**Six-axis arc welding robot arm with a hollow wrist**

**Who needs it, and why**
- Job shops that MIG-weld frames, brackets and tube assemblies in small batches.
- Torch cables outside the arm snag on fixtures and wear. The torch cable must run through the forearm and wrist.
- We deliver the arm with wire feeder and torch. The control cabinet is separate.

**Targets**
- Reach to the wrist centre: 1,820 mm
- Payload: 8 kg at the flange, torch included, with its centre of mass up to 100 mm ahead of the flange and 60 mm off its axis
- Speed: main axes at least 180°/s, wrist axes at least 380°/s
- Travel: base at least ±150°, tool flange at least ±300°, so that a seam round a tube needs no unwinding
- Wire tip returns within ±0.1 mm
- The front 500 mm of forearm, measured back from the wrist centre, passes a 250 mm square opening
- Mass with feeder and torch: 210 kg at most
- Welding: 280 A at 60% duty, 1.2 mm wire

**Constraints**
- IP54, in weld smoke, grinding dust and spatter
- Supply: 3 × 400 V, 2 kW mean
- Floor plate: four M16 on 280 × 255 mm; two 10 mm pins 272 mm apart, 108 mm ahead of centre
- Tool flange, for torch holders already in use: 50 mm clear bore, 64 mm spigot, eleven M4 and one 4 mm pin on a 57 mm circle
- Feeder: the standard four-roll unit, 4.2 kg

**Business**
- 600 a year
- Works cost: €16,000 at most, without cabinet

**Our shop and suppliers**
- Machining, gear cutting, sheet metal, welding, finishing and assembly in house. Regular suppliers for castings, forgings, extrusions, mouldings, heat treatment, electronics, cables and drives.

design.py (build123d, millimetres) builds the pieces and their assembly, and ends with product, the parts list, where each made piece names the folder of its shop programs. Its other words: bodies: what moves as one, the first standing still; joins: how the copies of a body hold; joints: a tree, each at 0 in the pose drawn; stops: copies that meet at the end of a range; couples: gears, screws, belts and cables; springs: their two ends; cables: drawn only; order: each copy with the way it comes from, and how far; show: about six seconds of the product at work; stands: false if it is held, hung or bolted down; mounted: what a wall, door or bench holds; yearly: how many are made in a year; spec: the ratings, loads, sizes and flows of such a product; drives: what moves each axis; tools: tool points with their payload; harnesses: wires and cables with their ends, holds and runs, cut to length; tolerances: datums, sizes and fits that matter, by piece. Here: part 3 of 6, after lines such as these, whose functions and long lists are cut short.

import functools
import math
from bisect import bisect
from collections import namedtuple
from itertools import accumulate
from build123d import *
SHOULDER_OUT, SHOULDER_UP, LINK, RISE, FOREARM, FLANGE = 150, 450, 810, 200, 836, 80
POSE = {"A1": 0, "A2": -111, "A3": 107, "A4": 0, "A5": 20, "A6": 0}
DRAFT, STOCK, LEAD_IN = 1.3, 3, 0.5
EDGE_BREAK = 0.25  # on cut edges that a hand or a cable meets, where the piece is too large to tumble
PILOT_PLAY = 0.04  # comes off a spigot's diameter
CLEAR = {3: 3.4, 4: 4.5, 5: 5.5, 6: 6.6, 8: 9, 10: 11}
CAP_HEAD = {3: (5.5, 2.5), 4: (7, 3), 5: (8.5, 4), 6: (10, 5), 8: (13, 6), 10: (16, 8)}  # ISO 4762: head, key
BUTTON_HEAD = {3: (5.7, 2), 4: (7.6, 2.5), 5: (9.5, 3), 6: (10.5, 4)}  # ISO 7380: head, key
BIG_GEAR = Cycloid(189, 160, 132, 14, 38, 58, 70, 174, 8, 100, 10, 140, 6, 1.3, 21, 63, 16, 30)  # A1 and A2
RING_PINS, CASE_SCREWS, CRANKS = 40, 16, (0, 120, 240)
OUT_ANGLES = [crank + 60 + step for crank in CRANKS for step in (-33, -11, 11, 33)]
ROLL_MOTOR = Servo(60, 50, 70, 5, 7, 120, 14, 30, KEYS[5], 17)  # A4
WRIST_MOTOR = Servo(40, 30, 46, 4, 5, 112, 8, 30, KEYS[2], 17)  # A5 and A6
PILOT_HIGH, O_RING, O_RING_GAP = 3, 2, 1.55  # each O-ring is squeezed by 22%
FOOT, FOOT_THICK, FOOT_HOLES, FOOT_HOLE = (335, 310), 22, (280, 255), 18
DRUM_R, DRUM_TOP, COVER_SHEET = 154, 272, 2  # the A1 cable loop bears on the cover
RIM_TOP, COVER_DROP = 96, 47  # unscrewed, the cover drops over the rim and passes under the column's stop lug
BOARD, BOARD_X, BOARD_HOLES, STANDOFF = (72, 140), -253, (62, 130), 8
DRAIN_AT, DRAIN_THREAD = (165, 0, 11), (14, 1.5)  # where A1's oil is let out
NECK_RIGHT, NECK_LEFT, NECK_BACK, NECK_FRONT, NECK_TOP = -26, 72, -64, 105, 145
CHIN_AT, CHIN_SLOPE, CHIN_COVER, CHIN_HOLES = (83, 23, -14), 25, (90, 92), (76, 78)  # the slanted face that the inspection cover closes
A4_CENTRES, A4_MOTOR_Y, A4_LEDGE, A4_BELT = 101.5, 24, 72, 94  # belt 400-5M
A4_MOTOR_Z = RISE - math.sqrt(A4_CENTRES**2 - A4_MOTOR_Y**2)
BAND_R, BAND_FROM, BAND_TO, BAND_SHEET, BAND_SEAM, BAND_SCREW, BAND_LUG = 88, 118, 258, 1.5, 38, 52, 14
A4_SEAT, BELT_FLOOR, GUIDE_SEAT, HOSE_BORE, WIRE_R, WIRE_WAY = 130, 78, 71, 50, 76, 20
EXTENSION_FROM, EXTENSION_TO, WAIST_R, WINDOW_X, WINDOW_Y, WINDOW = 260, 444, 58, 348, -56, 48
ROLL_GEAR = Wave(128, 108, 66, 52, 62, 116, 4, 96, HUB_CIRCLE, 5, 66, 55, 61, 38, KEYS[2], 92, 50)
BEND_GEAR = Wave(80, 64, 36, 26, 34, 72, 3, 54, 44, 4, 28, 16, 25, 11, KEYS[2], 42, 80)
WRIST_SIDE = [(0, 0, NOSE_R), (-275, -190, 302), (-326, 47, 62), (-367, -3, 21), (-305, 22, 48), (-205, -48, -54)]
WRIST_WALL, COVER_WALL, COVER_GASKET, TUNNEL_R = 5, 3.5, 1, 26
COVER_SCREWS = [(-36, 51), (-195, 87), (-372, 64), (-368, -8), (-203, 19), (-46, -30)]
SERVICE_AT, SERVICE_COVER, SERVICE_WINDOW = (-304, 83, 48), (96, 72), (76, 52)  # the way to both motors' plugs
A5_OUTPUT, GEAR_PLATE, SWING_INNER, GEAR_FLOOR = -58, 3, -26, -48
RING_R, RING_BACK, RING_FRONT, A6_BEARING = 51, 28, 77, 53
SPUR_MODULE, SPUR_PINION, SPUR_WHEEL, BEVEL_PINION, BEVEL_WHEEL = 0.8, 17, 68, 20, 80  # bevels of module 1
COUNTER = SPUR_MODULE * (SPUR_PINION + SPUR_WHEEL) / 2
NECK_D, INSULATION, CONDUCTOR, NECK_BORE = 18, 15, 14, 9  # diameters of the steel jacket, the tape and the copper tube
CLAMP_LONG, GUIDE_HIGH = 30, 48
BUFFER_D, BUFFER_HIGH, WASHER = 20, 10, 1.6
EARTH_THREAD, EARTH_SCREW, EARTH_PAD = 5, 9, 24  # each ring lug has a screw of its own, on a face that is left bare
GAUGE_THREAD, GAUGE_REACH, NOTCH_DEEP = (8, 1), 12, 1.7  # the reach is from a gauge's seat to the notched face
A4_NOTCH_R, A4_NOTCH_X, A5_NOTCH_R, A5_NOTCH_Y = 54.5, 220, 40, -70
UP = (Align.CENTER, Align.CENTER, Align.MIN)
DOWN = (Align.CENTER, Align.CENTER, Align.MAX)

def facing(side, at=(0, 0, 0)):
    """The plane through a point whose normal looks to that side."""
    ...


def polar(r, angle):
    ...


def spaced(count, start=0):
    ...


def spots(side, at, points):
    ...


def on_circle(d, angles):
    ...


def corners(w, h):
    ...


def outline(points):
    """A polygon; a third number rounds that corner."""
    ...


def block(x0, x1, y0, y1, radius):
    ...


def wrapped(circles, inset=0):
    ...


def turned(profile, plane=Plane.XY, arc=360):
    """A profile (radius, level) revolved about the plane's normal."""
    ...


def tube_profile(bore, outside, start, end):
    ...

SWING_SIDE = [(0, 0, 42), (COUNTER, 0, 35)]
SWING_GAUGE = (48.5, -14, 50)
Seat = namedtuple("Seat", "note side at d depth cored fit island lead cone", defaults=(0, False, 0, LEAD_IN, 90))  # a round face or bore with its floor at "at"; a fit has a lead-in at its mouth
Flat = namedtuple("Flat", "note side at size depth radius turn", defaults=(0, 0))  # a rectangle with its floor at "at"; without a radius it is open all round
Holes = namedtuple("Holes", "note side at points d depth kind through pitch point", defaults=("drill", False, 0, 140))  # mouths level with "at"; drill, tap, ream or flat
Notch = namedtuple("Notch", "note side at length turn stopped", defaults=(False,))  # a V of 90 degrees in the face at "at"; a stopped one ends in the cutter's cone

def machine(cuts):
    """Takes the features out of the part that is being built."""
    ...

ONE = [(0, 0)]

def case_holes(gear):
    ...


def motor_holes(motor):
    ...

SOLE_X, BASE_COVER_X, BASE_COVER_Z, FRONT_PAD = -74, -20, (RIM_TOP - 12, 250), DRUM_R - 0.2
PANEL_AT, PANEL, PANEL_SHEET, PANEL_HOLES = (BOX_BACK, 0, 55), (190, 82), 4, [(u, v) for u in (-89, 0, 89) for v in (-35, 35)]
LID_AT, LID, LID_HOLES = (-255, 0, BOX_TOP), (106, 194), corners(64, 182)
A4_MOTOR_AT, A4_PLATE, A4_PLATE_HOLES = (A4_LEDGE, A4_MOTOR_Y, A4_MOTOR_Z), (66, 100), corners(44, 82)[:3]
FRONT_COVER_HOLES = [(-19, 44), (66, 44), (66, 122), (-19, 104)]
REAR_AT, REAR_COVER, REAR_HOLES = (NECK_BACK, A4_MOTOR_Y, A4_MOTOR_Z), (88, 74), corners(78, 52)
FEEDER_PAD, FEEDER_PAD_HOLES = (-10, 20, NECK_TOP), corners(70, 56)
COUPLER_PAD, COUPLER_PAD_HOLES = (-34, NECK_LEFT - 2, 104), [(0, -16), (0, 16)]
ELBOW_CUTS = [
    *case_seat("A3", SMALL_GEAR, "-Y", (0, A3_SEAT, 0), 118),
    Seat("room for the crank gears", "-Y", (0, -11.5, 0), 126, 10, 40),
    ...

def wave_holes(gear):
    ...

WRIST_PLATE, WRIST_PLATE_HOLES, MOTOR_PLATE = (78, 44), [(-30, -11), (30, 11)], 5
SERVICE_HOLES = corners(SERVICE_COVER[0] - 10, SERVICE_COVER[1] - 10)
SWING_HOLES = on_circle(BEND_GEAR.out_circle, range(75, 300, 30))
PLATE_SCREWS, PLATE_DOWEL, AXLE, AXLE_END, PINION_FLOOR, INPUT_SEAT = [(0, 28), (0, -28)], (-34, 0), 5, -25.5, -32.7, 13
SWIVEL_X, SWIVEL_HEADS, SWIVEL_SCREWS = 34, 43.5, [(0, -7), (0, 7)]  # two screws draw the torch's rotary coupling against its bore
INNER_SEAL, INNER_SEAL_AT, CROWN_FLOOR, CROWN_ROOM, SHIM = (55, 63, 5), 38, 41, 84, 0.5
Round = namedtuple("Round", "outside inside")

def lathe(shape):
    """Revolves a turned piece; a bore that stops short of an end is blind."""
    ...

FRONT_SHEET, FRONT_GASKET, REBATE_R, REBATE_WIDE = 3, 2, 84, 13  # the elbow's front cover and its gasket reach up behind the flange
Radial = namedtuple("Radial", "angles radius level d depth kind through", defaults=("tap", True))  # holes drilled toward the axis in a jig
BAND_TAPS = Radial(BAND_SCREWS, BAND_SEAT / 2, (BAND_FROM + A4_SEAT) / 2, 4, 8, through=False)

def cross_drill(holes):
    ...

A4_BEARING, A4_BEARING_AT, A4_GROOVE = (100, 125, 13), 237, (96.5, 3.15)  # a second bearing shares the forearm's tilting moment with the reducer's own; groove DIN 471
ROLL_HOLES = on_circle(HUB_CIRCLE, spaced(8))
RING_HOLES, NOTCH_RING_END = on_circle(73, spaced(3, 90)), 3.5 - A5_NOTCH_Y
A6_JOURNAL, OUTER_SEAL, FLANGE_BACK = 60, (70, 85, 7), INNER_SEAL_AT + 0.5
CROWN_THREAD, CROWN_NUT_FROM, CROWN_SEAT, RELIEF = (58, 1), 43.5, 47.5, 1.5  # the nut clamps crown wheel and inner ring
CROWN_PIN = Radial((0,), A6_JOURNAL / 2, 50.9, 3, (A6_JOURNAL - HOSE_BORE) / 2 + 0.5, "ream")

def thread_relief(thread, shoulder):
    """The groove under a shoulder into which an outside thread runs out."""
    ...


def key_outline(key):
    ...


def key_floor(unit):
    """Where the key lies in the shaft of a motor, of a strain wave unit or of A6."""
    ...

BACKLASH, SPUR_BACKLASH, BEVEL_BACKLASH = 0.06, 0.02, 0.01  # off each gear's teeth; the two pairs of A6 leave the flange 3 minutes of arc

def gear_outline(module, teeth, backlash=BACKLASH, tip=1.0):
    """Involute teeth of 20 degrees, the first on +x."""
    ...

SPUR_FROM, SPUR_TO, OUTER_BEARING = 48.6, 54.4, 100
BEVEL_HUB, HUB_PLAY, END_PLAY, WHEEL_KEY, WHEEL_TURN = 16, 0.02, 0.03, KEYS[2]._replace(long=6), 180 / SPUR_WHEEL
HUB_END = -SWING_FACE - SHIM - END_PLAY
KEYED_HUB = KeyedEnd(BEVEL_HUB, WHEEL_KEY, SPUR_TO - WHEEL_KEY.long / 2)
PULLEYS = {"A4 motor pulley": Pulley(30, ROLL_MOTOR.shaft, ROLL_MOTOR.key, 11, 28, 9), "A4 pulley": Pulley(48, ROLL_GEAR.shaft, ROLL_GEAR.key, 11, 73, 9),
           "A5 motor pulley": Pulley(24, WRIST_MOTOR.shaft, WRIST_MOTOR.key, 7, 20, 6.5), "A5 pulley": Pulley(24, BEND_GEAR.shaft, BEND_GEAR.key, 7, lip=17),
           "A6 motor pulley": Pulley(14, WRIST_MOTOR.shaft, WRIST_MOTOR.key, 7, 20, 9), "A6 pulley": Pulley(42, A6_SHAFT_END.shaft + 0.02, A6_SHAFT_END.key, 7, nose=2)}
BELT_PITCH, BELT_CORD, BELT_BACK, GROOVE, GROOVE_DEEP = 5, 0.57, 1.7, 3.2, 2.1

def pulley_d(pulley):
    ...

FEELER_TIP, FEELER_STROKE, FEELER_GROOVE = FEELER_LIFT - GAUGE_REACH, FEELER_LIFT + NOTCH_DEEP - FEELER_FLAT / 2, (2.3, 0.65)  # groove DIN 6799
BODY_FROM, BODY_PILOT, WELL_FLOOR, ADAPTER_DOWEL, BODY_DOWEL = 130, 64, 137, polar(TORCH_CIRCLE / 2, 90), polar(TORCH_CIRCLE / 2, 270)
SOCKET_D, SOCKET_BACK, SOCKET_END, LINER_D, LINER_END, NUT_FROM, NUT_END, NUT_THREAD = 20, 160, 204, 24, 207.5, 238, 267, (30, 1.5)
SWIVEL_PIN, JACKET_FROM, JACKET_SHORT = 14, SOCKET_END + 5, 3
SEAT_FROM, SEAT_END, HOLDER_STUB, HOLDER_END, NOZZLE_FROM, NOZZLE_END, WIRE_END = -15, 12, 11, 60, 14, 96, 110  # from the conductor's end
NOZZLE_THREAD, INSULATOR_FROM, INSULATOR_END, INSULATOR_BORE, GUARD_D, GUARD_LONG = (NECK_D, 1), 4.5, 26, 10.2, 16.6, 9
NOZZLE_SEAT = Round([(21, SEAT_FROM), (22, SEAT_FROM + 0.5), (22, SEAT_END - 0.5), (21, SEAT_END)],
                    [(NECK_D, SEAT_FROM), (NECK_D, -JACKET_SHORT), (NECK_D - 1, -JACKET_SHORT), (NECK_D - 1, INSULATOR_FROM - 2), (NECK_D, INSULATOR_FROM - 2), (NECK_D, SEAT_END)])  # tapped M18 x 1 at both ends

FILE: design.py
# The insulator parts the nozzle from the neck, and closes round the live tip holder so that no spatter reaches the seat; a ceramic guard, which comes off with the nozzle, shields its face
NOZZLE_INSULATOR = Round([(NECK_D - 1.4, INSULATOR_FROM), (NECK_D, INSULATOR_FROM + 0.7), (NECK_D, SEAT_END), (21, SEAT_END), (21, NOZZLE_FROM), (NECK_D, NOZZLE_FROM), (NECK_D, INSULATOR_END - 0.7), (NECK_D - 1.4, INSULATOR_END)],
                         [(INSULATOR_BORE, INSULATOR_FROM), (INSULATOR_BORE, INSULATOR_END)])
TIP_HOLDER = Round([(9, -HOLDER_STUB), (10, 0.5 - HOLDER_STUB), (10, 0), (CONDUCTOR, 0), (CONDUCTOR, 4), (10, 4), (10, HOLDER_END - 0.5), (9, HOLDER_END)], [(6, -HOLDER_STUB), (6, HOLDER_END)])
GAS_HOLES, TIP_THREAD = Radial(spaced(4), 5, 38, 2.5, 3.5, "drill"), (7, 10)


def make_nozzle_seat():
    with BuildPart() as ring:
        lathe(NOZZLE_SEAT)
    return ring.part


def make_nozzle_insulator():
    with BuildPart() as insulator:
        lathe(NOZZLE_INSULATOR)
        for shoulder in (SEAT_END, NOZZLE_FROM + RELIEF):
            thread_relief(NOZZLE_THREAD, shoulder)
    return insulator.part


def make_tip_holder():
    with BuildPart() as holder:
        lathe(TIP_HOLDER)
        with Locations((0, 0, HOLDER_END)):
            Hole(TIP_THREAD[0] / 2, TIP_THREAD[1])  # M7 for the contact tip
        thread_relief((10, 1), 0)
        cross_drill(GAS_HOLES)
    return holder.part


# ---------------------------------------------------------------- sheet pieces: outline, cut holes (points, diameter), windows, drilled holes

Sheet = namedtuple("Sheet", "thick rim holes windows drilled", defaults=((), ()))


def rim(size, radius, x=0, y=0):
    return [(x + u, y + v, radius) for u, v in corners(*size)]


def flat_pattern(sheet):
    with BuildSketch() as flat:
        add(outline(sheet.rim) if isinstance(sheet.rim, list) else sheet.rim)
        for points, d in sheet.holes:
            with Locations(*points):
                Circle(d / 2, mode=Mode.SUBTRACT)
        for window in sheet.windows:
            add(outline(window), mode=Mode.SUBTRACT)
    return flat.sketch


def make_sheet(sheet):
    with BuildPart() as part:
        extrude(flat_pattern(sheet), sheet.thick, dir=(0, 0, 1))
        machine(sheet.drilled)
    return part.part


MOTOR_SOCKET_AT, DATA_SOCKET_AT, EARTH_AT, SOCKET_HOLE, MOTOR_SOCKET_HOLES = (-21, 0), (50, 0), (68, -19), 20.3, corners(103, 32)  # the motor socket is a size 16B bulkhead housing
FEEDER_AT, FEEDER_HOLES, REAR_SOCKETS = (-80, -14), corners(164, 64), [(-13, 0), (13, 0)]
CONNECTOR_PLATE = Sheet(PANEL_SHEET, rim(PANEL, 5), [(PANEL_HOLES, CLEAR[5]), ([DATA_SOCKET_AT], SOCKET_HOLE)], [rim((86, 36), 3, *MOTOR_SOCKET_AT)],
                        [Holes("socket screws", "+Z", (*MOTOR_SOCKET_AT, PANEL_SHEET), MOTOR_SOCKET_HOLES, 4, PANEL_SHEET, "tap", True),
                         Holes("earth", "+Z", (*EARTH_AT, PANEL_SHEET), ONE, 6, PANEL_SHEET, "tap", True)])
BOX_LID = Sheet(3, rim(LID, 6), [(LID_HOLES, CLEAR[5])])
ELBOW_REAR_COVER = Sheet(2, rim(REAR_COVER, 5), [(REAR_HOLES, CLEAR[4]), (REAR_SOCKETS, 22)])
REAR_GASKET = Sheet(2, rim(REAR_COVER, 5), [(REAR_HOLES, CLEAR[4]), (REAR_SOCKETS, 18.4)])  # it grips the A4 motor's two sockets
SERVICE_LID = Sheet(2, rim(SERVICE_COVER, 6), [(SERVICE_HOLES, CLEAR[4])])
INSPECTION_COVER = Sheet(2, rim(CHIN_COVER, 5), [(ELBOW_CUTS[-1].points, CLEAR[4])])
BRACKET_CLIP, LEAD_CLAMP = (-15, 56), (-215, 45)  # an ear holds the wrist harness, and a tail takes the pull of the feeder's leads
FEEDER_BRACKET = Sheet(8, [(-171, -58, 8), (11, -58, 8), (45, -38, 8), (45, 42, 8), (0, 42, 5), (0, 68, 5), (-30, 68, 5), (-30, 42, 5), (-171, 42, 20), (-200, 62, 8), (-230, 62, 8), (-230, 24, 8), (-171, -10, 20)],
                       [(FEEDER_PAD_HOLES, CLEAR[6])], drilled=[Holes("feeder screws", "+Z", (*FEEDER_AT, 8), FEEDER_HOLES, 6, 8, "tap", True),
                                                                Holes("lead clamp", "+Z", (*LEAD_CLAMP, 8), ONE, 6, 8, "tap", True), Holes("cable clip", "+Z", (*BRACKET_CLIP, 8), ONE, 4, 8, "tap", True)])
A4_MOTOR_PLATE = Sheet(MOTOR_PLATE, rim(A4_PLATE, 8), [(ONE, ROLL_MOTOR.pilot + 0.3)], [rim((5.6, 8), 2.7, *p) for p in A4_PLATE_HOLES],
                       [Holes("motor screws", "+Z", (0, 0, MOTOR_PLATE), motor_holes(ROLL_MOTOR), ROLL_MOTOR.screw, MOTOR_PLATE, "tap", True)])
WRIST_MOTOR_PLATE = Sheet(MOTOR_PLATE, [*rim(WRIST_PLATE, 6)[:3], (-22, WRIST_PLATE[1] / 2, 6), (-WRIST_PLATE[0] / 2, 0, 6)], [(ONE, WRIST_MOTOR.pilot + 0.3)], [rim((8, 4.6), 2.2, *p) for p in WRIST_PLATE_HOLES],
                          [Holes("motor screws", "+Z", (0, 0, MOTOR_PLATE), motor_holes(WRIST_MOTOR), WRIST_MOTOR.screw, MOTOR_PLATE, "tap", True)])
GEAR_LID = Sheet(GEAR_PLATE, wrapped(SWING_SIDE), [(SWING_HOLES, CLEAR[4]), (ONE, BEND_GEAR.spigot - 2)],
                 drilled=[Seat("pilot", "+Z", (0, 0, -0.5), BEND_GEAR.spigot, GEAR_PLATE + 0.5, BEND_GEAR.spigot - 2, True), Holes("axle", "+Z", (COUNTER, 0, GEAR_PLATE), ONE, AXLE, GEAR_PLATE, "ream", True),
                          Flat("dowel slot", "+Z", (*PLATE_DOWEL, -0.5), (6, 4.04), GEAR_PLATE + 0.5, 1.9), Holes("screws", "+Z", (0, 0, GEAR_PLATE), PLATE_SCREWS + RING_HOLES, CLEAR[3], GEAR_PLATE, through=True)])
SINK_M3 = 6.9


def make_connector_plate():
    return make_sheet(CONNECTOR_PLATE)


def make_resolver_box_lid():
    return make_sheet(BOX_LID)


EAR_FROM, EAR_MIDDLE, EAR_WIDE, EAR_BEND, EAR_LONG, EAR_HOLE = -42, 78, 46, 40, 34, 20  # the bent ear carries the conduit's last clamp
EAR = Pos(EAR_FROM, EAR_MIDDLE, 2 * FRONT_SHEET) * Rot(0, EAR_BEND, 0) * Pos(0, 0, -FRONT_SHEET)

SHAFT_PORT_AT, SHAFT_PORT, PORT_LID_HOLES = (A4_MOTOR_Y, A4_MOTOR_Z), 9, [(-14, 0), (14, 0)]  # a sight hole onto the A4 motor's pulley
SHAFT_PORT_LID = Sheet(3, rim((40, 16), 3), [(PORT_LID_HOLES, CLEAR[3])])


def front_outline(radius, *ear):
    """Its upper edge is an arc about A4."""
    with BuildSketch() as sketch:
        add(outline([(-25, 37, 4), (72, 37, 4), (72, RISE), (-25, RISE), *ear]))
        with Locations((0, RISE)):
            Circle(radius, mode=Mode.SUBTRACT)
        fillet(sketch.vertices().sort_by(Axis.Y)[-2:], 1.5)
    return sketch.sketch


def front_cover(ear_end, *more_holes):
    low, high = EAR_MIDDLE - EAR_WIDE / 2, EAR_MIDDLE + EAR_WIDE / 2
    return Sheet(FRONT_SHEET, front_outline(REBATE_R + 0.5, (-25, high, 4), (ear_end, high), (ear_end, low), (-25, low, 4)), [(FRONT_COVER_HOLES, CLEAR[4]), ([SHAFT_PORT_AT], SHAFT_PORT), *more_holes],
                 drilled=[Holes("screws of the port's lid", "+Z", (*SHAFT_PORT_AT, FRONT_SHEET), PORT_LID_HOLES, 3, FRONT_SHEET, "tap", True)])


def front_gasket():
    """It is bonded to the cover, lies on the casting on three sides, and presses its upper edge against the wall of the flange's rebate."""
    return Sheet(FRONT_GASKET, front_outline(REBATE_R - 0.3), [(FRONT_COVER_HOLES, CLEAR[4]), ([SHAFT_PORT_AT], SHAFT_PORT)])


def cover_gasket():
    """It follows the belt cover's rim and its screws' bosses."""
    edge = wrapped(WRIST_SIDE)
    with BuildSketch() as sketch:
        add(edge)
        add(wrapped(WRIST_SIDE, WRIST_WALL), mode=Mode.SUBTRACT)
        for x, z in COVER_SCREWS:
            wall = edge.wire().closest_points(Vertex(x, z, 0))[0]
            add(wrapped([(x, z, 6), (wall.X, wall.Y, 7)]))
        add(edge, mode=Mode.INTERSECT)
    return Sheet(COVER_GASKET, sketch.sketch, [(COVER_SCREWS, CLEAR[4])])


def make_front_gasket():
    return make_sheet(front_gasket())


def make_cover_gasket():
    return make_sheet(cover_gasket())


def make_shaft_port_lid():
    return make_sheet(SHAFT_PORT_LID)


def make_elbow_front_cover():
    with BuildPart() as cover:
        add(make_sheet(front_cover(EAR_FROM)))
        revolve(cover.faces().sort_by(Axis.X)[0], Axis((EAR_FROM, 0, 2 * FRONT_SHEET), (0, 1, 0)), EAR_BEND)
        with Locations(EAR):
            Box(EAR_LONG, EAR_WIDE, FRONT_SHEET, align=(Align.MAX, Align.CENTER, Align.MAX))
            with Locations((-EAR_HOLE, 0)):
                Hole(CLEAR[6] / 2, FRONT_SHEET)
    return cover.part


def make_elbow_rear_cover():
    return make_sheet(ELBOW_REAR_COVER)


def make_rear_gasket():
    return make_sheet(REAR_GASKET)


def make_service_cover():
    return make_sheet(SERVICE_LID)


def make_inspection_cover():
    return make_sheet(INSPECTION_COVER)


def make_feeder_bracket():
    return make_sheet(FEEDER_BRACKET)


def make_a4_motor_plate():
    return make_sheet(A4_MOTOR_PLATE)


def make_wrist_motor_plate():
    return make_sheet(WRIST_MOTOR_PLATE)


def make_gear_plate():
    with BuildPart() as plate:
        add(make_sheet(GEAR_LID))
        with Locations(*[facing("+Z", (*p, GEAR_PLATE)) for p in PLATE_SCREWS], *[facing("-Z", (*p, 0)) for p in RING_HOLES]):
            CounterSinkHole(CLEAR[3] / 2, SINK_M3 / 2, counter_sink_angle=90)
    return plate.part


COVER_LEG, COVER_FOOT, COVER_HOLE = 34, FOOT_THICK + 1 + COVER_DROP, 7.2


def make_base_cover():
    with BuildPart() as cover:
        with BuildSketch(Plane.XY.offset(COVER_FOOT)):
            for r, mode in ((DRUM_R + COVER_SHEET, Mode.ADD), (DRUM_R, Mode.SUBTRACT)):
                with BuildLine():
                    ThreePointArc((0, -r), (r, 0), (0, r))
                    Polyline((0, r), (-COVER_LEG, r), (-COVER_LEG, -r), (0, -r))
                make_face(mode=mode)
        extrude(amount=DRUM_TOP - COVER_FOOT)
        chamfer([edge for edge in cover.edges() if abs(edge.center().X) > 1], EDGE_BREAK)
        with Locations(*base_cover_screws()):
            Hole(COVER_HOLE / 2, 4)
    return cover.part


def base_cover_screws():
    r = DRUM_R + COVER_SHEET
    return [*(facing(side, (BASE_COVER_X, y, z)) for side, y in (("+Y", r), ("-Y", -r)) for z in BASE_COVER_Z), facing("+X", (r, 0, BASE_COVER_Z[0]))]


BAND_BEND, BAND_FLAT, BAND_HOLE, BAND_BOLT_R, BAND_BOLTS = 1.5, 2, 5, BAND_R + 8, (BAND_FROM + 25, BAND_TO - 25)
Hoop = namedtuple("Hoop", "r lug low high")
BAND = Hoop(BAND_R, BAND_LUG, BAND_FROM, BAND_TO)
LOOP_GUIDE = Hoop(DRUM_R - 11, 11, RIM_TOP + COVER_DROP + 4, DRUM_TOP + 4)  # inside the base cover, it carries on the cast wall that the A1 cable loop rolls on


def hoop_start(hoop):
    """The angle at which the rolled part begins."""
    return math.degrees(math.atan2(BAND_FLAT, hoop.r + BAND_BEND) + math.asin((BAND_SHEET + BAND_BEND) / math.hypot(BAND_FLAT, hoop.r + BAND_BEND)))


def half_hoop(hoop):
    """A rolled half circle of sheet, with a lug bent outward at each end."""
    start = hoop_start(hoop)
    radial, tangent = Vector(*polar(1, start)), Vector(*polar(1, start - 90))
    centre = radial * (hoop.r + BAND_BEND) + tangent * BAND_FLAT
    with BuildPart() as half:
        with BuildSketch(Plane.XY.offset(hoop.low)):
            with BuildLine():
                for r, bend in ((hoop.r, BAND_BEND), (hoop.r - BAND_SHEET, BAND_BEND + BAND_SHEET)):
                    CenterArc((0, 0), r, start, 90 - start)
                    Line(radial * r, centre - radial * bend)
                    CenterArc(centre, bend, 180 + start, 90 - start)
                    Line((centre.X, centre.Y - bend), (hoop.r + hoop.lug, centre.Y - bend))
                Line((hoop.r + hoop.lug, 0), (hoop.r + hoop.lug, BAND_SHEET))
                mirror(about=Plane.YZ)
            make_face()
        extrude(amount=hoop.high - hoop.low, dir=(0, 0, 1))
    return half.part


def make_loop_guide():
    return half_hoop(LOOP_GUIDE)


def make_band_half():
    """Half of the cover over the A4 wire loop."""
    with BuildPart() as band:
        add(half_hoop(BAND))
        with Locations(*[facing("+Y", (x, BAND_SHEET, z)) for x in (-BAND_BOLT_R, BAND_BOLT_R) for z in BAND_BOLTS]):
            Hole(BAND_HOLE / 2, 3)
        cross_drill(Radial((BAND_SCREW, 180 - BAND_SCREW), BAND_R + 1, BAND_TAPS.level, BAND_HOLE, 4, "drill"))
    return band.part


BAND_PORT = Radial((BAND_SEAM,), BAND_R + 1, A4_NOTCH_X, 20, 5, "drill")  # over the A4 zero gauge


def make_ported_band_half():
    with BuildPart() as band:
        add(make_band_half())
        cross_drill(BAND_PORT)
    return band.part


BRACKET_SHEET, BRACKET_WIDE, BRACKET_FOOT, BRACKET_HIGH, COUPLERS = 2, 66, 14, 46, [(-16, 26), (16, 26)]
TIE_HOLE, TIE_HIGH = 5, 40  # a tie holds the A4 leads to the bracket


def make_coupler_bracket():
    t = BRACKET_SHEET
    with BuildPart() as bracket:
        extrude(Plane.XZ * outline([(BRACKET_FOOT, 0), (BRACKET_FOOT, t), (t - BRACKET_FOOT, t, t), (t - BRACKET_FOOT, BRACKET_HIGH), (-BRACKET_FOOT, BRACKET_HIGH), (-BRACKET_FOOT, 0, 2 * t)]), BRACKET_WIDE / 2, both=True)
        with Locations(*[(*p, t) for p in COUPLER_PAD_HOLES]):
            Hole(CLEAR[5] / 2, t)
        with Locations(*[facing("-X", (-BRACKET_FOOT, *p)) for p in COUPLERS]):
            Hole(SOCKET_HOLE / 2, t)
        with Locations(facing("-X", (-BRACKET_FOOT, 0, TIE_HIGH))):
            Hole(TIE_HOLE / 2, t)
    return bracket.part


def make_resolver_board():
    with BuildPart() as board:
        with BuildSketch():
            Rectangle(*BOARD)
            with Locations(*corners(*BOARD_HOLES)):
                Circle(1.6, mode=Mode.SUBTRACT)
        extrude(amount=1.6)
    return board.part


# ---------------------------------------------------------------- bought: cycloidal reducers, inside

SEAL_TO = 11


def disc_zone(gear):
    return round(gear.back * 0.39), round(gear.back * 0.76)


def crank_radius(gear):
    return (gear.pinion + gear.planet) / 2


def cycloid_ratio(gear):
    return 1 + RING_PINS * gear.planet / gear.pinion


def make_cycloid_case(gear):
    (low, high), r, seat, groove = disc_zone(gear), (gear.case - PILOT_PLAY) / 2, gear.case / 2 - 5, gear.seat + 5
    with BuildPart() as case:
        add(turned([(seat, 5), (r, 5), (r, gear.front), (gear.flange / 2, gear.front, 1), (gear.flange / 2, gear.seat), (r, gear.seat), (r, groove - 1.4), (r - O_RING_GAP, groove - 1.4), (r - O_RING_GAP, groove + 1.4),
                    (r, groove + 1.4), (r, gear.back - 1), (r - 1, gear.back), (seat, gear.back), (seat, high), (gear.pin_circle / 2, high), (gear.pin_circle / 2, low), (seat, low)]))
        with BuildSketch(Plane.XY.offset(low)):
            with PolarLocations(gear.pin_circle / 2, RING_PINS):
                Circle(gear.pin / 2)
        extrude(amount=high - low)
        machine([Holes("", "+Z", (0, 0, gear.seat), case_holes(gear), CLEAR[gear.case_screw], gear.seat - gear.front, through=True)])
    return case.part


def make_cycloid_bearing(gear):
    return make_ring(gear.output - 8, gear.case - 10, disc_zone(gear)[0] - SEAL_TO)


def make_cycloid_carrier(gear):
    (low, high), r, seat = disc_zone(gear), (gear.output - PILOT_PLAY) / 2, gear.output / 2 - 4.03
    behind = high + low - SEAL_TO + 0.03
    with BuildPart() as carrier:
        add(turned([(0, 0), (r - 0.5, 0), (r, 0.5), (r, SEAL_TO - 0.03), (seat, SEAL_TO - 0.03), (seat, low), (0, low)]))
        with BuildSketch(Plane.XY.offset(low)):  # posts through the discs
            with PolarLocations(crank_radius(gear), len(CRANKS), 60):
                Circle(gear.eccentric / 2 - gear.throw - 0.5)
        extrude(amount=high - low)
        add(turned([(14, high), (seat, high), (seat, behind), (r, behind), (r, gear.back), (14, gear.back)]))
        machine([Holes("", "+Z", (0, 0, gear.back), on_circle(2 * crank_radius(gear), CRANKS), gear.journal + 0.06, gear.back - 6, "flat"),
                 Holes("", "-Z", (0, 0, 0), on_circle(gear.out_circle, OUT_ANGLES), gear.out_screw, low - 2, "flat")])
        if gear is BIG_GEAR:  # oil port M10 x 1
            Cylinder(5, low, align=UP, mode=Mode.SUBTRACT)
    return carrier.part


def make_cycloid_crank(gear):
    low, high = disc_zone(gear)
    with BuildPart() as crank:
        add(turned(tube_profile(0, gear.journal, 6.5, gear.length - 2)))
        for throw, level in ((gear.throw, low + 0.05), (-gear.throw, (low + high) / 2 + 0.05)):  # eccentrics with their needle rollers
            with Locations((throw, 0, level)):
                Cylinder(gear.eccentric / 2 - 0.04, (high - low) / 2 - 0.1, align=UP)
        extrude(Plane.XY.offset(gear.back + 1) * gear_outline(1, gear.planet), gear.length - gear.back - 2, dir=(0, 0, 1))
    return crank.part


def make_cycloid_disc(gear):
    low, high = disc_zone(gear)

    def flank(angle):
        centre = Vector(*polar(gear.pin_circle / 2, angle)) - Vector(*polar(gear.throw, RING_PINS * angle))
        normal = Vector(*polar(gear.pin_circle / 2, angle)) - Vector(*polar(gear.throw * RING_PINS, RING_PINS * angle))
        return centre - normal.normalized() * (gear.pin / 2 + 0.12)

    with BuildPart() as disc:
        with BuildSketch():
            with BuildLine():
                for lobe in spaced(RING_PINS - 1):
                    for arc in ((-0.07, 0, 0.07), (0.07, 0.14, 0.25), (0.25, 0.5, 0.75), (0.75, 0.86, 0.93)):
                        ThreePointArc(*[flank(lobe + share * 360 / (RING_PINS - 1)) for share in arc])
            make_face()
            Circle(14, mode=Mode.SUBTRACT)
            with PolarLocations(crank_radius(gear), 2 * len(CRANKS)):
                Circle(gear.eccentric / 2, mode=Mode.SUBTRACT)
        extrude(amount=(high - low) / 2 - 0.6, dir=(0, 0, 1))
    return disc.part


# ---------------------------------------------------------------- bought: strain wave units


def roller_track(gear, play=0):
    r, level = gear.output / 2 + play, gear.length * 0.2
    return [(r, level - 2.5), (r + 2.5, level), (r, level + 2.5)]


def make_wave_housing(gear):
    r, long, spline = (gear.body - PILOT_PLAY) / 2, gear.length, gear.output / 2 - 2.45
    with BuildPart() as housing:
        add(turned([(r, 1), (r, gear.flange_from), (gear.flange / 2, gear.flange_from), (gear.flange / 2, gear.flange_to), (r, gear.flange_to), (r, long), (gear.shaft / 2 + 0.03, long),
                    (gear.shaft / 2 + 0.03, long * 0.88), (spline, long * 0.88), (spline, long * 0.65), (gear.output / 2 + 0.05, long * 0.65), *roller_track(gear, 0.05)[::-1], (gear.output / 2 + 0.05, 1)]))
        machine([Holes("", "+Z", (0, 0, gear.flange_to), wave_holes(gear), CLEAR[gear.screw], gear.flange_to - gear.flange_from, through=True)])
    return housing.part


WAVE_TAPS = {ROLL_GEAR: ROLL_HOLES, BEND_GEAR: SWING_HOLES}


def make_wave_output(gear):
    """The inner ring of the crossed roller bearing, with the flexspline's cup."""
    bore, spigot, cup, long = gear.bore / 2, (gear.spigot - PILOT_PLAY) / 2, gear.output / 2 - 3, gear.length
    with BuildPart() as output:
        add(turned([(bore, -2.5), (spigot, -2.5), (spigot, 0), (gear.output / 2, 0), *roller_track(gear), (gear.output / 2, long * 0.4), (cup + 0.5, long * 0.4), (cup + 0.5, long * 0.85),
                    (cup, long * 0.85), (cup, long * 0.4), (bore, long * 0.4)]))
        machine([Holes("", "-Z", (0, 0, 0), WAVE_TAPS[gear], gear.out_screw, 12, "flat")])
    return output.part


def make_wave_generator(gear):
    bore, shaft, cam, long, end = gear.bore / 2, gear.shaft / 2 - 0.01, gear.output / 2 - 3.05, gear.length, gear.length + gear.overhang
    seat = [(9.495, end), (9.495, end - 5), (bore, end - 5)] if gear is BEND_GEAR else [(bore, end)]
    with BuildPart() as generator:
        add(turned([(bore, long * 0.4 + 0.1), (shaft, long * 0.4 + 0.1), (shaft, long * 0.66), (cam, long * 0.66), (cam, long * 0.84), (shaft + 2, long * 0.84), (shaft + 2, long * 0.88 - 0.05),
                    (shaft, long * 0.88 - 0.05), (shaft, end), *seat]))
        extrude(key_floor(gear) * key_outline(gear.key), gear.key.high, mode=Mode.SUBTRACT)
    return generator.part


# ---------------------------------------------------------------- bought: servo motors

PLUG_D, PLUG_LONG, SOCKET_TILT, COUPLING, COUPLING_LONG = 21, 52, 35, 17, 6


def motor_sockets(motor):
    """The mouths of the power and the resolver socket."""
    if motor.square > ROLL_MOTOR.square:  # angled, on the side
        way = Vector(0, *polar(1, SOCKET_TILT))
        return [Plane(Vector(motor.square / 2 + 14, 0, -motor.length * share) + way * 20, (1, 0, 0), way) for share in (0.57, 0.79)]
    if motor is ROLL_MOTOR:
        return [facing("-Z", (*p, -motor.length - 20)) for p in REAR_SOCKETS]
    return [facing("-Y", (x, 6, -motor.length - 6)) for x in (8, -7)]  # angled, on the resolver cap


def make_motor_frame(motor):
    a, long = motor.square, motor.length
    with BuildPart() as frame:
        with BuildSketch():
            RectangleRounded(a, a, a * 0.08)
        extrude(amount=-long * 0.86)
        with BuildSketch(Plane.XY.offset(-motor.flange)):  # corners left free for the screws
            with PolarLocations(motor.circle / 2 - CAP_HEAD[motor.screw][0] / 2 - 0.8, 4, 45):
                Rectangle(a, a, align=(Align.MIN, Align.CENTER))
        extrude(amount=-long, mode=Mode.SUBTRACT)
        with BuildSketch(*[Plane.XY.offset(-long * share) for share in (0.15, 0.68)]):  # seams of the end shields
            Rectangle(2 * a, 2 * a)
            Rectangle(a - 1.6, a - 1.6, mode=Mode.SUBTRACT)
        extrude(amount=1.2, mode=Mode.SUBTRACT)
        add(turned([(0, -long), (a * 0.44, -long, a * 0.1), (a * 0.46, -long * 0.86), (0, -long * 0.86)]))  # resolver cap
        Cylinder((motor.pilot - PILOT_PLAY) / 2, PILOT_HIGH, align=UP)
        chamfer(frame.edges().sort_by(Axis.Z)[-1], LEAD_IN)
        for mouth in motor_sockets(motor):
            with Locations(mouth):
                if motor is WRIST_MOTOR:
                    Box(15, 14, 7, align=DOWN)
                else:
                    Cylinder(9.5, 21 if motor is ROLL_MOTOR else 30, align=DOWN)
                    Cylinder(COUPLING / 2, COUPLING_LONG, align=UP)
            if motor.square > ROLL_MOTOR.square:
                with Locations(mouth * Pos(-8, 0, -20)):
                    Box(16, 21, 21)
        add(turned([(0, 4), (motor.shaft / 2 + 0.3, 4), (motor.shaft / 2 + 0.3, -long * 0.02), (a * 0.26, -long * 0.02), (a * 0.26, -long * 0.1), (a * 0.43, -long * 0.1), (a * 0.43, -long * 0.78),
                    (a * 0.26, -long * 0.78), (a * 0.26, -long * 0.97), (0, -long * 0.97)]), mode=Mode.SUBTRACT)
        machine([Holes("", "+Z", (0, 0, 0), motor_holes(motor), CLEAR[motor.screw], motor.flange, through=True)])
    return frame.part


def make_motor_stator(motor):
    a, long = motor.square, motor.length
    return turned([(a * 0.3, -long * 0.11), (a * 0.4, -long * 0.11), (a * 0.4, -long * 0.15), (a * 0.43, -long * 0.15), (a * 0.43, -long * 0.58), (a * 0.4, -long * 0.58), (a * 0.4, -long * 0.62),
                   (a * 0.3, -long * 0.62), (a * 0.3, -long * 0.58), (a * 0.28, -long * 0.58), (a * 0.28, -long * 0.15), (a * 0.3, -long * 0.15)])


def make_motor_brake(motor):
    a, long, bore = motor.square, motor.length, motor.shaft / 2 + 1
    return turned([(bore, -long * 0.64), (a * 0.43, -long * 0.64), (a * 0.43, -long * 0.78), (bore, -long * 0.78), (bore, -long * 0.68 - 0.2), (a * 0.36, -long * 0.68 - 0.2),
                   (a * 0.36, -long * 0.66 + 0.2), (bore, -long * 0.66 + 0.2)])


def make_motor_resolver(motor):
    return turned(tube_profile(motor.square * 0.34, motor.square * 0.52, -motor.length * 0.96, -motor.length * 0.88))


def make_motor_bearing(motor):
    return make_ring(motor.shaft + 0.04, motor.square * 0.52, motor.length * 0.07)


def make_motor_rotor(motor):
    a, long, r = motor.square, motor.length, motor.shaft / 2 - 0.01
    with BuildPart() as rotor:
        add(turned([(0, motor.reach), (r - 0.5, motor.reach), (r, motor.reach - 0.5), (r, -long * 0.09 - 0.05), (r + 2, -long * 0.09 - 0.05), (r + 2, -long * 0.15), (a * 0.28 - 0.5, -long * 0.15),
                    (a * 0.28 - 0.5, -long * 0.58), (r, -long * 0.58), (r, -long * 0.66), (a * 0.34, -long * 0.66), (a * 0.34, -long * 0.68), (r, -long * 0.68), (r, -long * 0.88),
                    (a * 0.16, -long * 0.88), (a * 0.16, -long * 0.96), (0, -long * 0.96)]))
        extrude(key_floor(motor) * key_outline(motor.key), motor.key.high, mode=Mode.SUBTRACT)
        if motor.square > ROLL_MOTOR.square:  # M6 centre thread
            with Locations((0, 0, motor.reach)):
                Hole(3, 17)
    return rotor.part


def make_key(key):
    with BuildPart() as part:
        extrude(Rot(0, 0, 90) * key_outline(key), key.high)
        chamfer(part.edges().filter_by(Plane.XY), 0.3 if key.wide > 4 else 0.2)
    return part.part


# ---------------------------------------------------------------- bought: wrist gearing and bearings

BEVEL_SMALL_END = 0.83  # share of the cone distance at which the teeth end


def make_bevel_pinion():
    heel, hub, shoulder = BEVEL_WHEEL / 2, (BEVEL_HUB - HUB_PLAY) / 2, BEVEL_HUB / 2 + 1.5
    with BuildPart() as pinion:
        loft([Plane.XY.offset(heel * share) * gear_outline(share, BEVEL_PINION, BEVEL_BACKLASH, 0.9) for share in (BEVEL_SMALL_END, 1)], ruled=True)
        add(turned([(0, heel), (8, heel), (shoulder, heel + 6), (shoulder, SPUR_FROM), (hub, SPUR_FROM), (hub, HUB_END - 0.3), (hub - 0.3, HUB_END), (0, HUB_END)]))
        keyway = Pos(0, 1) * key_outline(WHEEL_KEY._replace(long=WHEEL_KEY.long + 2))  # open at the hub's end
        extrude(Rot(0, 0, WHEEL_TURN) * (key_floor(KEYED_HUB) * keyway), 2 * WHEEL_KEY.high, mode=Mode.SUBTRACT)
        add(turned([(0, 30), (2.7, 30), (2.7, SPUR_TO - 18.5), (4.5, SPUR_TO - 18.5), (4.5, 60), (0, 60)]), mode=Mode.SUBTRACT)
    return pinion.part


def make_crown_wheel():
    heel, half, flank = BEVEL_WHEEL / 2, math.pi / 4 - BEVEL_BACKLASH / 2, math.tan(math.radians(20))
    tooth = [(way * (half - rise * flank), BEVEL_PINION / 2 - rise) for way, rise in ((-1, -1.5), (1, -1.5), (1, 0.9), (-1, 0.9))]
    ends = [facing("+X", (heel * share, 0, COUNTER)) * outline([(u * share, v * share) for u, v in tooth]) for share in (BEVEL_SMALL_END, 1)]
    root = lambda r: COUNTER + r * (BEVEL_PINION / 2 + 1.25) / heel
    bore, front, (level, across, seat) = A6_JOURNAL / 2 + 0.01, A6_BEARING, SWING_GAUGE
    with BuildPart() as one:
        loft(ends, ruled=True)
    with BuildPart() as wheel:
        add(turned([(bore, CROWN_SEAT), (32.6, CROWN_SEAT), (32.6, root(32.6)), (40.5, root(40.5)), (40.5, front - 1), (35, front - 1), (35, front), (bore, front)]))
        with PolarLocations(0, BEVEL_WHEEL, 180 / BEVEL_WHEEL):
            add(one.part)
        extrude(Pos(bore, 0, CROWN_SEAT) * outline(corners(4.6, CROWN_PIN.d + 0.02)), front - CROWN_SEAT, mode=Mode.SUBTRACT)  # slot for the pin
        machine([Notch("A6 zero notch", "+Y", (across, seat - GAUGE_REACH, level + 1.5), 7, 90)])
    return wheel.part


ROLLER_CIRCLE, ROLLER = 37.1, 3.5  # crossed roller bearing 60 x 90 x 13


def make_a6_bearing_outer_ring():
    r = ROLLER_CIRCLE + 0.05
    return turned([(r, 0), (45, 0, 0.6), (45, 13, 0.6), (r, 13), (r, 6.5 + ROLLER), (r + ROLLER, 6.5), (r, 6.5 - ROLLER)])


def make_a6_bearing_inner_ring():
    r = ROLLER_CIRCLE
    return turned([(30, 0, 0.6), (r, 0), (r, 6.5 - ROLLER), (r + ROLLER, 6.5), (r, 6.5 + ROLLER), (r, 13), (30, 13, 0.6)])


def make_circlip():  # DIN 471, 100 x 3
    r, wide, lug, lug_wide, gap, hole = A4_GROOVE[0] / 2, 9, 9.6, 7, 9.8, 3.5
    across = (gap + lug_wide) / 2
    with BuildPart() as clip:
        with BuildSketch() as flat:
            with Locations((0, 0.2 * wide)):
                Circle(r + 0.8 * wide)
            with Locations((-across, -0.6 * r), (across, -0.6 * r)):
                Rectangle(lug_wide, r + lug, align=(Align.CENTER, Align.MAX))
            Circle(r + lug, mode=Mode.INTERSECT)
            Circle(r, mode=Mode.SUBTRACT)
            Rectangle(gap, r + 2 * lug, align=(Align.CENTER, Align.MAX), mode=Mode.SUBTRACT)
            fillet(flat.vertices(), 0.15 * wide)
            with Locations(*[(x, -math.sqrt((r + lug - hole) ** 2 - x**2)) for x in (-across, across)]):
                Circle(hole / 2, mode=Mode.SUBTRACT)
        extrude(amount=3)
    return clip.part


A4_BALL, A4_BALLS, A4_BALL_CIRCLE = 6.25, 33, 112.5


def make_a4_bearing_ring(side):
    """The outer ring (1) or the inner one (-1); the seals between them are not drawn."""
    bore, outside, wide = A4_BEARING
    with BuildPart() as ring:
        with BuildSketch(Plane.XZ) as profile:
            add(outline(tube_profile(A4_BALL_CIRCLE + side * 0.6 * A4_BALL, outside if side > 0 else bore, 0, wide)))
            chamfer(profile.vertices(), LEAD_IN)
            with Locations((A4_BALL_CIRCLE / 2, wide / 2)):
                Circle(0.52 * A4_BALL, mode=Mode.SUBTRACT)
        revolve(axis=Axis.Z)
    return ring.part


def make_a4_bearing_balls():
    middle = A4_BEARING[2] / 2
    with BuildPart() as balls:
        add(turned(tube_profile(A4_BALL_CIRCLE - 2.2, A4_BALL_CIRCLE + 2.2, middle - 1.25, middle + 3.75)))  # cage
        with Locations(*spots("+Z", (0, 0, middle), on_circle(A4_BALL_CIRCLE, spaced(A4_BALLS, 3)))):
            Sphere(A4_BALL / 2)
    return balls.part


def make_feeler_clip():  # DIN 6799, 2.3
    with BuildPart() as clip:
        with BuildSketch():
            Circle(3)
            Circle(FEELER_GROOVE[0] / 2, mode=Mode.SUBTRACT)
            Rectangle(3, 1.94, align=(Align.MIN, Align.CENTER), mode=Mode.SUBTRACT)
        extrude(amount=0.6)
    return clip.part


def make_shaft_seal(bore, outside, wide, grip=1):
    """The lip is drawn free, smaller than its shaft."""
    r, big = bore / 2, outside / 2
    lip = r - grip
    return turned([(big, 0), (big, wide, 0.5), (r + 1, wide), (lip, wide * 0.4), (lip, wide * 0.25), (r + 2, wide * 0.2), (r + 2.5, wide - 1.5), (big - 1.5, wide - 1.5), (big - 1.5, 0)])


def make_belt(first, second, centres, wide):
    """From the first pulley's axis along +x."""
    wheels = [(0, 0, pulley_d(PULLEYS[first]) / 2), (centres, 0, pulley_d(PULLEYS[second]) / 2)]
    with BuildPart() as belt:  # its back, without the teeth
        extrude(wrapped(wheels, -BELT_BACK), wide / 2, both=True)
        extrude(wrapped(wheels, -0.02), wide / 2, both=True, mode=Mode.SUBTRACT)
    return belt.part


# ---------------------------------------------------------------- bought: fasteners and fittings


def make_ring(bore, outside, wide):
    return turned(tube_profile(bore, outside, 0, wide))


def make_o_ring(bore):
    with BuildPart() as ring:
        Torus((bore + O_RING) / 2, O_RING / 2)
    return ring.part


def with_socket(profile, key, top, depth):
    """A screw's body with a hexagon socket."""
    with BuildPart() as screw:
        add(turned(profile))
        with BuildSketch(Plane.XY.offset(top)):
            RegularPolygon(key / 2, 6, major_radius=False)
        extrude(amount=-depth, mode=Mode.SUBTRACT)
    return screw.part


def shank(d, length):
    return [(0, -length), (d * 0.4, -length), (d / 2, d * 0.1 - length)]


def make_screw(standard, d, length):
    if standard == "ISO4762":
        head, key = CAP_HEAD[d]
        return with_socket([*shank(d, length), (d / 2, 0), (head / 2, 0), (head / 2, d * 0.9), (head / 2 - d * 0.1, d), (0, d)], key, d, d * 0.55)
    if standard == "ISO7380":
        head, key = BUTTON_HEAD[d]
        return with_socket([*shank(d, length), (d / 2, 0), (head / 2, 0), (head / 2, d * 0.1), (head * 0.32, d * 0.55, d * 0.4), (0, d * 0.55)], key, d * 0.55, d * 0.35)
    if standard == "ISO10642":
        return with_socket([*shank(d, length), (d / 2, -d * 0.62), (d * 1.12, 0), (0, 0)], BUTTON_HEAD[d][1], 0, d * 0.4)
    return with_socket([*shank(d, length), (d / 2, 0), (0, 0)], d / 2, 0, d * 0.45)


def make_earth_screw():
    with BuildPart() as screw:
        with Locations((0, 0, 1)):
            add(make_screw("ISO4762", EARTH_THREAD, EARTH_SCREW + 1))
        Cylinder(EARTH_THREAD, 1, align=UP)  # its captive washer
    return screw.part


def make_nut(d, across, high):
    with BuildPart() as nut:
        with BuildSketch():
            RegularPolygon(across / 2, 6, major_radius=False)
            Circle(d / 2, mode=Mode.SUBTRACT)
        extrude(amount=high)
    return nut.part


def make_pin(d, length):
    return turned([(0, 0), (d / 2 - 0.3, 0), (d / 2, 0.6), (d / 2, length - 0.6), (d / 2 - 0.3, length), (0, length)])


def make_standoff():
    with BuildPart() as standoff:
        with BuildSketch():
            RegularPolygon(2.75, 6, major_radius=False)
        extrude(amount=STANDOFF)
        Cylinder(1.5, 6, align=DOWN)
        with Locations((0, 0, STANDOFF)):
            Hole(1.5, 6)
    return standoff.part


def make_oil_plug():  # DIN 908, M10 x 1
    return with_socket([*shank(10, 8), (5, 0), (7, 0), (7, 3), (0, 3)], 5, 3, 5)


def make_taper_plug():  # DIN 906, M10 x 1
    return with_socket([*shank(10, 8), (5, 0), (0, 0)], 5, 0, 4)


FITTING_LONG, UNION_STUD, UNION_HIGH = 18, 11, 10


def hose_fitting(thread, stud, across, high):
    """A hexagon with a threaded stud, for a hose of 8 x 6."""
    with BuildPart() as fitting:
        add(make_nut(6, across, high))
        add(turned([(3, -stud), (thread / 2 - 1, -stud), (thread / 2, 1 - stud), (thread / 2, 0), (3, 0)]))
    return fitting.part


def make_drain_fitting():
    return hose_fitting(10, 8, 14, FITTING_LONG)


def make_drain_union():
    with BuildPart() as union:
        add(hose_fitting(DRAIN_THREAD[0], UNION_STUD, 17, UNION_HIGH))
        with Locations((0, 0, UNION_HIGH)):
            Hole(5, UNION_HIGH - 1)
    return union.part


def make_buffer():
    return turned([*shank(6, 8), (3, 0), (BUFFER_D / 2, 0), (BUFFER_D / 2 - 1, BUFFER_HIGH, 2), (0, BUFFER_HIGH)])


def make_clamp(size):
    """A hinged holder round a conduit along x, screwed down through its foot before it is shut."""
    (bore, outside, high), long = size, CLAMP_LONG
    wide = bore * 0.35 + 10
    with BuildPart() as clamp:
        with BuildSketch(Plane.YZ):
            with Locations((0, high)):
                Circle(outside / 2 - 1.2)
                with Locations((0, outside / 2 - 1.2)):
                    Rectangle(wide * 0.7, 6)  # latch
            Rectangle(wide, high, align=(Align.CENTER, Align.MIN))
        extrude(amount=long / 2, both=True)
        with BuildSketch(Plane.YZ.offset(-long / 2), Plane.YZ.offset(long * 0.3)):  # ribs at both ends
            with Locations((0, high)):
                Circle(outside / 2)
        extrude(amount=long * 0.2)
        with BuildSketch(Plane.YZ):
            with Locations((0, high)):
                Circle(bore / 2)
        extrude(amount=long, both=True, mode=Mode.SUBTRACT)
        Cylinder(CLEAR[6] / 2, high, align=UP, mode=Mode.SUBTRACT)
        with Locations((0, 0, CLAMP_FLOOR)):
            Cylinder(CAP_HEAD[6][0] / 2 + 0.4, 2 * high + bore, align=UP, mode=Mode.SUBTRACT)
    return clamp.part


def make_conduit_guide():
    """A wide hinged ring with rounded mouths, in which the conduit glides and turns."""
    with BuildPart() as guide:
        Box(20, 22, GUIDE_HIGH - 24, align=UP)
        add(turned([(21, -10, 3), (29, -10, 2), (29, 10, 2), (21, 10, 3)], facing("+X", (0, 0, GUIDE_HIGH))))
        with Locations((0, 25, GUIDE_HIGH)):  # where it opens
            Box(20, 12, 1, mode=Mode.SUBTRACT)
        with Locations((0, 0, 2 * GUIDE_HIGH)):
            CounterBoreHole(CLEAR[6] / 2, CAP_HEAD[6][0] / 2 + 0.4, 2 * GUIDE_HIGH - CLAMP_FLOOR)
    return guide.part


CLAMP_FLOOR, CLIP_FLOOR, CLIP_HIGH, CLIP_WIDE, CLIP_LONG = 4, 3.5, 11, 18, 12
ARM_BUNDLE, WRIST_BUNDLE, GROMMET_LONG = 27.5, 15, 10  # the bundles are measured across their cables

def make_cable_clip():
    """A slim hinged clip round the wrist's cables along x."""
    with BuildPart() as clip:
        with BuildSketch(Plane.YZ):
            Rectangle(CLIP_WIDE - 4, CLIP_HIGH, align=(Align.CENTER, Align.MIN))
            with Locations((0, CLIP_HIGH)):
                Circle(CLIP_WIDE / 2)
                Circle(WRIST_BUNDLE / 2, mode=Mode.SUBTRACT)
        extrude(amount=CLIP_LONG / 2, both=True)
        add(turned([(0, 0), (2.25, 0), (2.25, CLIP_FLOOR - 2.23), (4.6, CLIP_FLOOR + 0.12), (4.6, 2 * CLIP_HIGH), (0, 2 * CLIP_HIGH)]), mode=Mode.SUBTRACT)
    return clip.part


def make_split_grommet(bore, hole, long):
    r, squeeze = hole / 2, round(0.1 * (hole - bore), 1)  # a fifth of its wall
    return turned([(bore / 2, -long), (r - 0.5, -long), (r + squeeze, 2.5 - long), (r + squeeze, 0), (bore / 2, 0)])


def make_port_plug():
    r = BAND_PORT.d / 2
    return turned([(0, 1.5), (r + 1.5, 1.5, 1), (r + 2, 0), (r + 0.2, 0), (r + 0.2, -2.3), (r + 0.7, -2.3), (r - 0.5, -4), (0, -4)])


def make_band_seal():
    """One strip all round, with its ends bonded. Its lip lies on the rear face of the arm extension; only its foot is notched for the band's lugs."""
    with BuildPart() as seal:
        add(turned([(BAND_R, BAND_TO - 6), (BAND_R + 0.8, BAND_TO - 6), (BAND_R + 1.8, BAND_TO - 1), (BAND_R + 1.8, BAND_TO + 0.8), (BAND_R + 0.5, BAND_TO + 0.8), (BAND_R - 0.7, EXTENSION_FROM + 0.2),
                    (BAND_R - 1.4, EXTENSION_FROM + 0.2), (BAND_R - 0.3, BAND_TO), (BAND_R, BAND_TO)]))
        with Locations((0, 0, BAND_TO)):
            Box(3 * BAND_R, 2 * (BAND_SHEET + BAND_BEND), 10, align=DOWN, mode=Mode.SUBTRACT)
    return seal.part


def make_window_plug():
    return turned([(0, 4), (26, 3.5, 2), (28, 0), (WINDOW / 2 + 0.2, 0), (WINDOW / 2 + 0.2, -12.5), (WINDOW / 2 + 0.6, -12.5), (WINDOW / 2 - 1, -15), (WINDOW / 2 - 2.5, -15), (WINDOW / 2 - 2.5, 1), (0, 1)])


def make_brush_strip():
    r = DRUM_R + COVER_SHEET
    return turned([(r, -8), (r + 2, -8), (r + 2, 1), (r, 7), (r - 1.5, 7), (r - 1.5, 0), (r, 0)], Plane.XY.rotated((0, 0, -90)), 180)


def make_plug():  # M17 circular plug, from its socket's mouth
    r = PLUG_D / 2
    return turned([(0, COUPLING_LONG + 1), (COUPLING / 2, COUPLING_LONG + 1), (COUPLING / 2, 0), (r, 0), (r, 16), (r - 1.5, 17), (r - 1.5, 20), (r - 0.5, 21), (r - 0.5, 40), (r - 2, 42), (r - 2, PLUG_LONG, 2), (0, PLUG_LONG)])


PANEL_SOCKET = [(10, -16), (10, 0), (13, 0), (13, 3), (9.5, 3), (9.5, 14)]  # M20 x 1.5 through the panel


def make_bulkhead_socket():  # M17 on both sides
    r, back, front = COUPLING / 2, -16 - COUPLING_LONG, 14 + COUPLING_LONG
    return turned([(0, back), (r, back), (r, -16), *PANEL_SOCKET, (r, 14), (r, front), (0, front)])


def make_data_socket():
    return turned([(0, -16), *PANEL_SOCKET, (7.5, 14), (7.5, 4), (0, 4)])


def make_motor_socket():
    with BuildPart() as socket:
        with BuildSketch():
            RectangleRounded(113, 43, 4)
            with Locations(*MOTOR_SOCKET_HOLES):
                Circle(CLEAR[4] / 2, mode=Mode.SUBTRACT)
        extrude(amount=4)
        extrude(block(-46.5, 46.5, -21.5, 21.5, 5), 28)
        extrude(block(-42, 42, -17, 17, 3), -16)  # crimp insert
        with Locations((0, 0, 18)):  # pivots of the hood's lever
            Cylinder(3, 53, rotation=(90, 0, 0))
        extrude(Plane.XY.offset(14) * block(-43, 43, -18, 18, 3), 14, mode=Mode.SUBTRACT)
    return socket.part


FEEDER, FEEDER_FEET, FEEDER_SUPPLY, FEEDER_OUTLET, FEEDER_INLET = (140, 96, 100), 8, (8, 84), 6, 60
FEEDER_LINE = RISE - NECK_TOP - FEEDER_BRACKET.thick  # the wire's height over the bracket


def make_wire_feeder():
    long, wide, high = FEEDER
    across = -FEEDER_PAD[1] - FEEDER_AT[1]
    with BuildPart() as feeder:
        with Locations((0, 0, FEEDER_FEET)):
            Box(long, wide, high, align=UP)
        fillet(feeder.edges(), 5)
        with Locations(*[(way * (FEEDER_HOLES[2][0] - 4), 0, 0) for way in (1, -1)]):  # insulating feet
            Box(24, 76, FEEDER_FEET + 5, align=UP)
        with BuildSketch(facing("-Y", (0, -wide / 2, FEEDER_FEET + high / 2))):  # door over the feed rolls
            RectangleRounded(long - 20, high - 20, 5)
        extrude(amount=2)
        add(turned([(0, 0), (15, 0), (14, 16, 3), (0, 16)], facing("-Y", (25, -wide / 2, FEEDER_LINE))))  # pressure knob
        add(turned([(0, 0), (29, 0), (29, 55, 5), (0, 55)], facing("+Y", (-30, wide / 2, 72))))  # feed motor
        add(turned(tube_profile(0, 40, 0, FEEDER_OUTLET), facing("+X", (long / 2, across, FEEDER_LINE))))  # torch outlet
        add(turned([(0, 0), (13, 0), (13, 30), (10, 34), (10, FEEDER_INLET), (0, FEEDER_INLET)], facing("-X", (-long / 2, across, FEEDER_LINE))))  # wire inlet
        add(turned(tube_profile(0, 32, 0, 14), facing("-X", (-long / 2, *FEEDER_SUPPLY))))  # supply socket
        machine([Holes("", "+Z", (0, 0, FEEDER_FEET + 5), FEEDER_HOLES, CLEAR[6], FEEDER_FEET + 5, through=True)])
    return feeder.part


SWIVEL_FLOOR = 140


def make_swivel_sleeve():
    """The half of the rotary coupling that stays with the swing housing and takes the torch cable."""
    r, collar = HOSE_BORE / 2 - 0.03, INNER_SEAL_AT - 0.3
    with BuildPart() as sleeve:
        add(turned([(23, RING_BACK), (r - 0.5, RING_BACK), (r, RING_BACK + 0.5), (r, collar), (24.2, collar), (21.5, 58), (21.5, SWIVEL_FLOOR + 12), (10, SWIVEL_FLOOR + 12), (10, SWIVEL_FLOOR + 4), (3, SWIVEL_FLOOR + 4),
                    (3, SWIVEL_FLOOR), (20, SWIVEL_FLOOR), (20, 58), (22.5, collar)]))
        pad = outline([(r, RING_BACK), (23, RING_BACK), (18.5, RING_BACK + 3, 3), (18.5, collar, 6), (22, 50), (r, 50)])  # the tapped pad of its metal collar, rounded for the cable
        add(extrude(Plane.XZ * pad, r, both=True, mode=Mode.PRIVATE) & turned([(0, RING_BACK), (24.5, RING_BACK), (21, 58), (0, 58)]))
        machine([Holes("", "+X", (r, 0, SWIVEL_X), [p[::-1] for p in SWIVEL_SCREWS], 4, 8, through=True)])
    return sleeve.part


def make_swivel_pin():
    return turned([(3, SWIVEL_FLOOR + 4.05), (9.97, SWIVEL_FLOOR + 4.05), (9.97, SWIVEL_FLOOR + 12.05), (18, SWIVEL_FLOOR + 12.05), (18, SOCKET_BACK), (SWIVEL_PIN / 2 + 0.03, SOCKET_BACK),
                   (SWIVEL_PIN / 2 + 0.03, SOCKET_BACK + 18, 1), (3, SOCKET_BACK + 18)])


def make_insulating_bush():
    return turned([(2.6, BODY_FROM + 0.2), (3.5, BODY_FROM + 0.2), (3.5, WELL_FLOOR), (5.7, WELL_FLOOR), (5.7, WELL_FLOOR + 2), (2.6, WELL_FLOOR + 2)])


def make_gas_nozzle():
    """A lip inside it keeps the spatter guard, and a groove runs round its grip."""
    r, lip, groove = NECK_D / 2, INSULATOR_END + GUARD_LONG + 0.2, 58
    return turned([(r, NOZZLE_FROM), (10.5, NOZZLE_FROM), (10.5, 44), (11.5, 46), (11.5, groove - 1.5), (10.6, groove - 0.6), (10.6, groove + 0.6), (11.5, groove + 1.5), (11.5, 74), (8.5, NOZZLE_END),
                   (7, NOZZLE_END), (r, 72), (r, lip + 2), (7.5, lip + 0.8), (7.5, lip), (r, lip)])


def make_contact_tip():
    return turned([(0.7, HOLDER_END - 8), (3.5, HOLDER_END - 8), (3.5, HOLDER_END), (4.5, HOLDER_END), (4.5, NOZZLE_END - 8), (2.5, NOZZLE_END + 1), (0.7, NOZZLE_END + 1)])


# ---------------------------------------------------------------- where each link stands

AT_BASE = Rot(0, 0, -90)
AT_COLUMN = AT_BASE * Rot(0, 0, POSE["A1"])
AT_LINK = AT_COLUMN * Pos(SHOULDER_OUT, 0, SHOULDER_UP) * Rot(0, POSE["A2"], 0)  # x runs along the link
AT_ELBOW = AT_LINK * Pos(LINK, 0, 0) * Rot(0, POSE["A3"], 0)
AT_FOREARM = AT_ELBOW * Pos(0, 0, RISE) * Rot(POSE["A4"], 0, 0)
AT_WRIST = AT_FOREARM * Pos(FOREARM, 0, 0)
AT_SWING = AT_WRIST * Rot(0, POSE["A5"], 0)
AT_TOOL = AT_SWING * Rot(POSE["A6"], 0, 0)


# ---------------------------------------------------------------- the parts list

ORANGE, BLACK = "#f2661b paint", "black paint"
CAST_ALUMINIUM, BAR_ALUMINIUM, SHEET_ALUMINIUM, GEAR_STEEL = "aluminium A356", "aluminium 6061-T6", "aluminium 5052-H32", "case-hardening steel 16MnCr5"
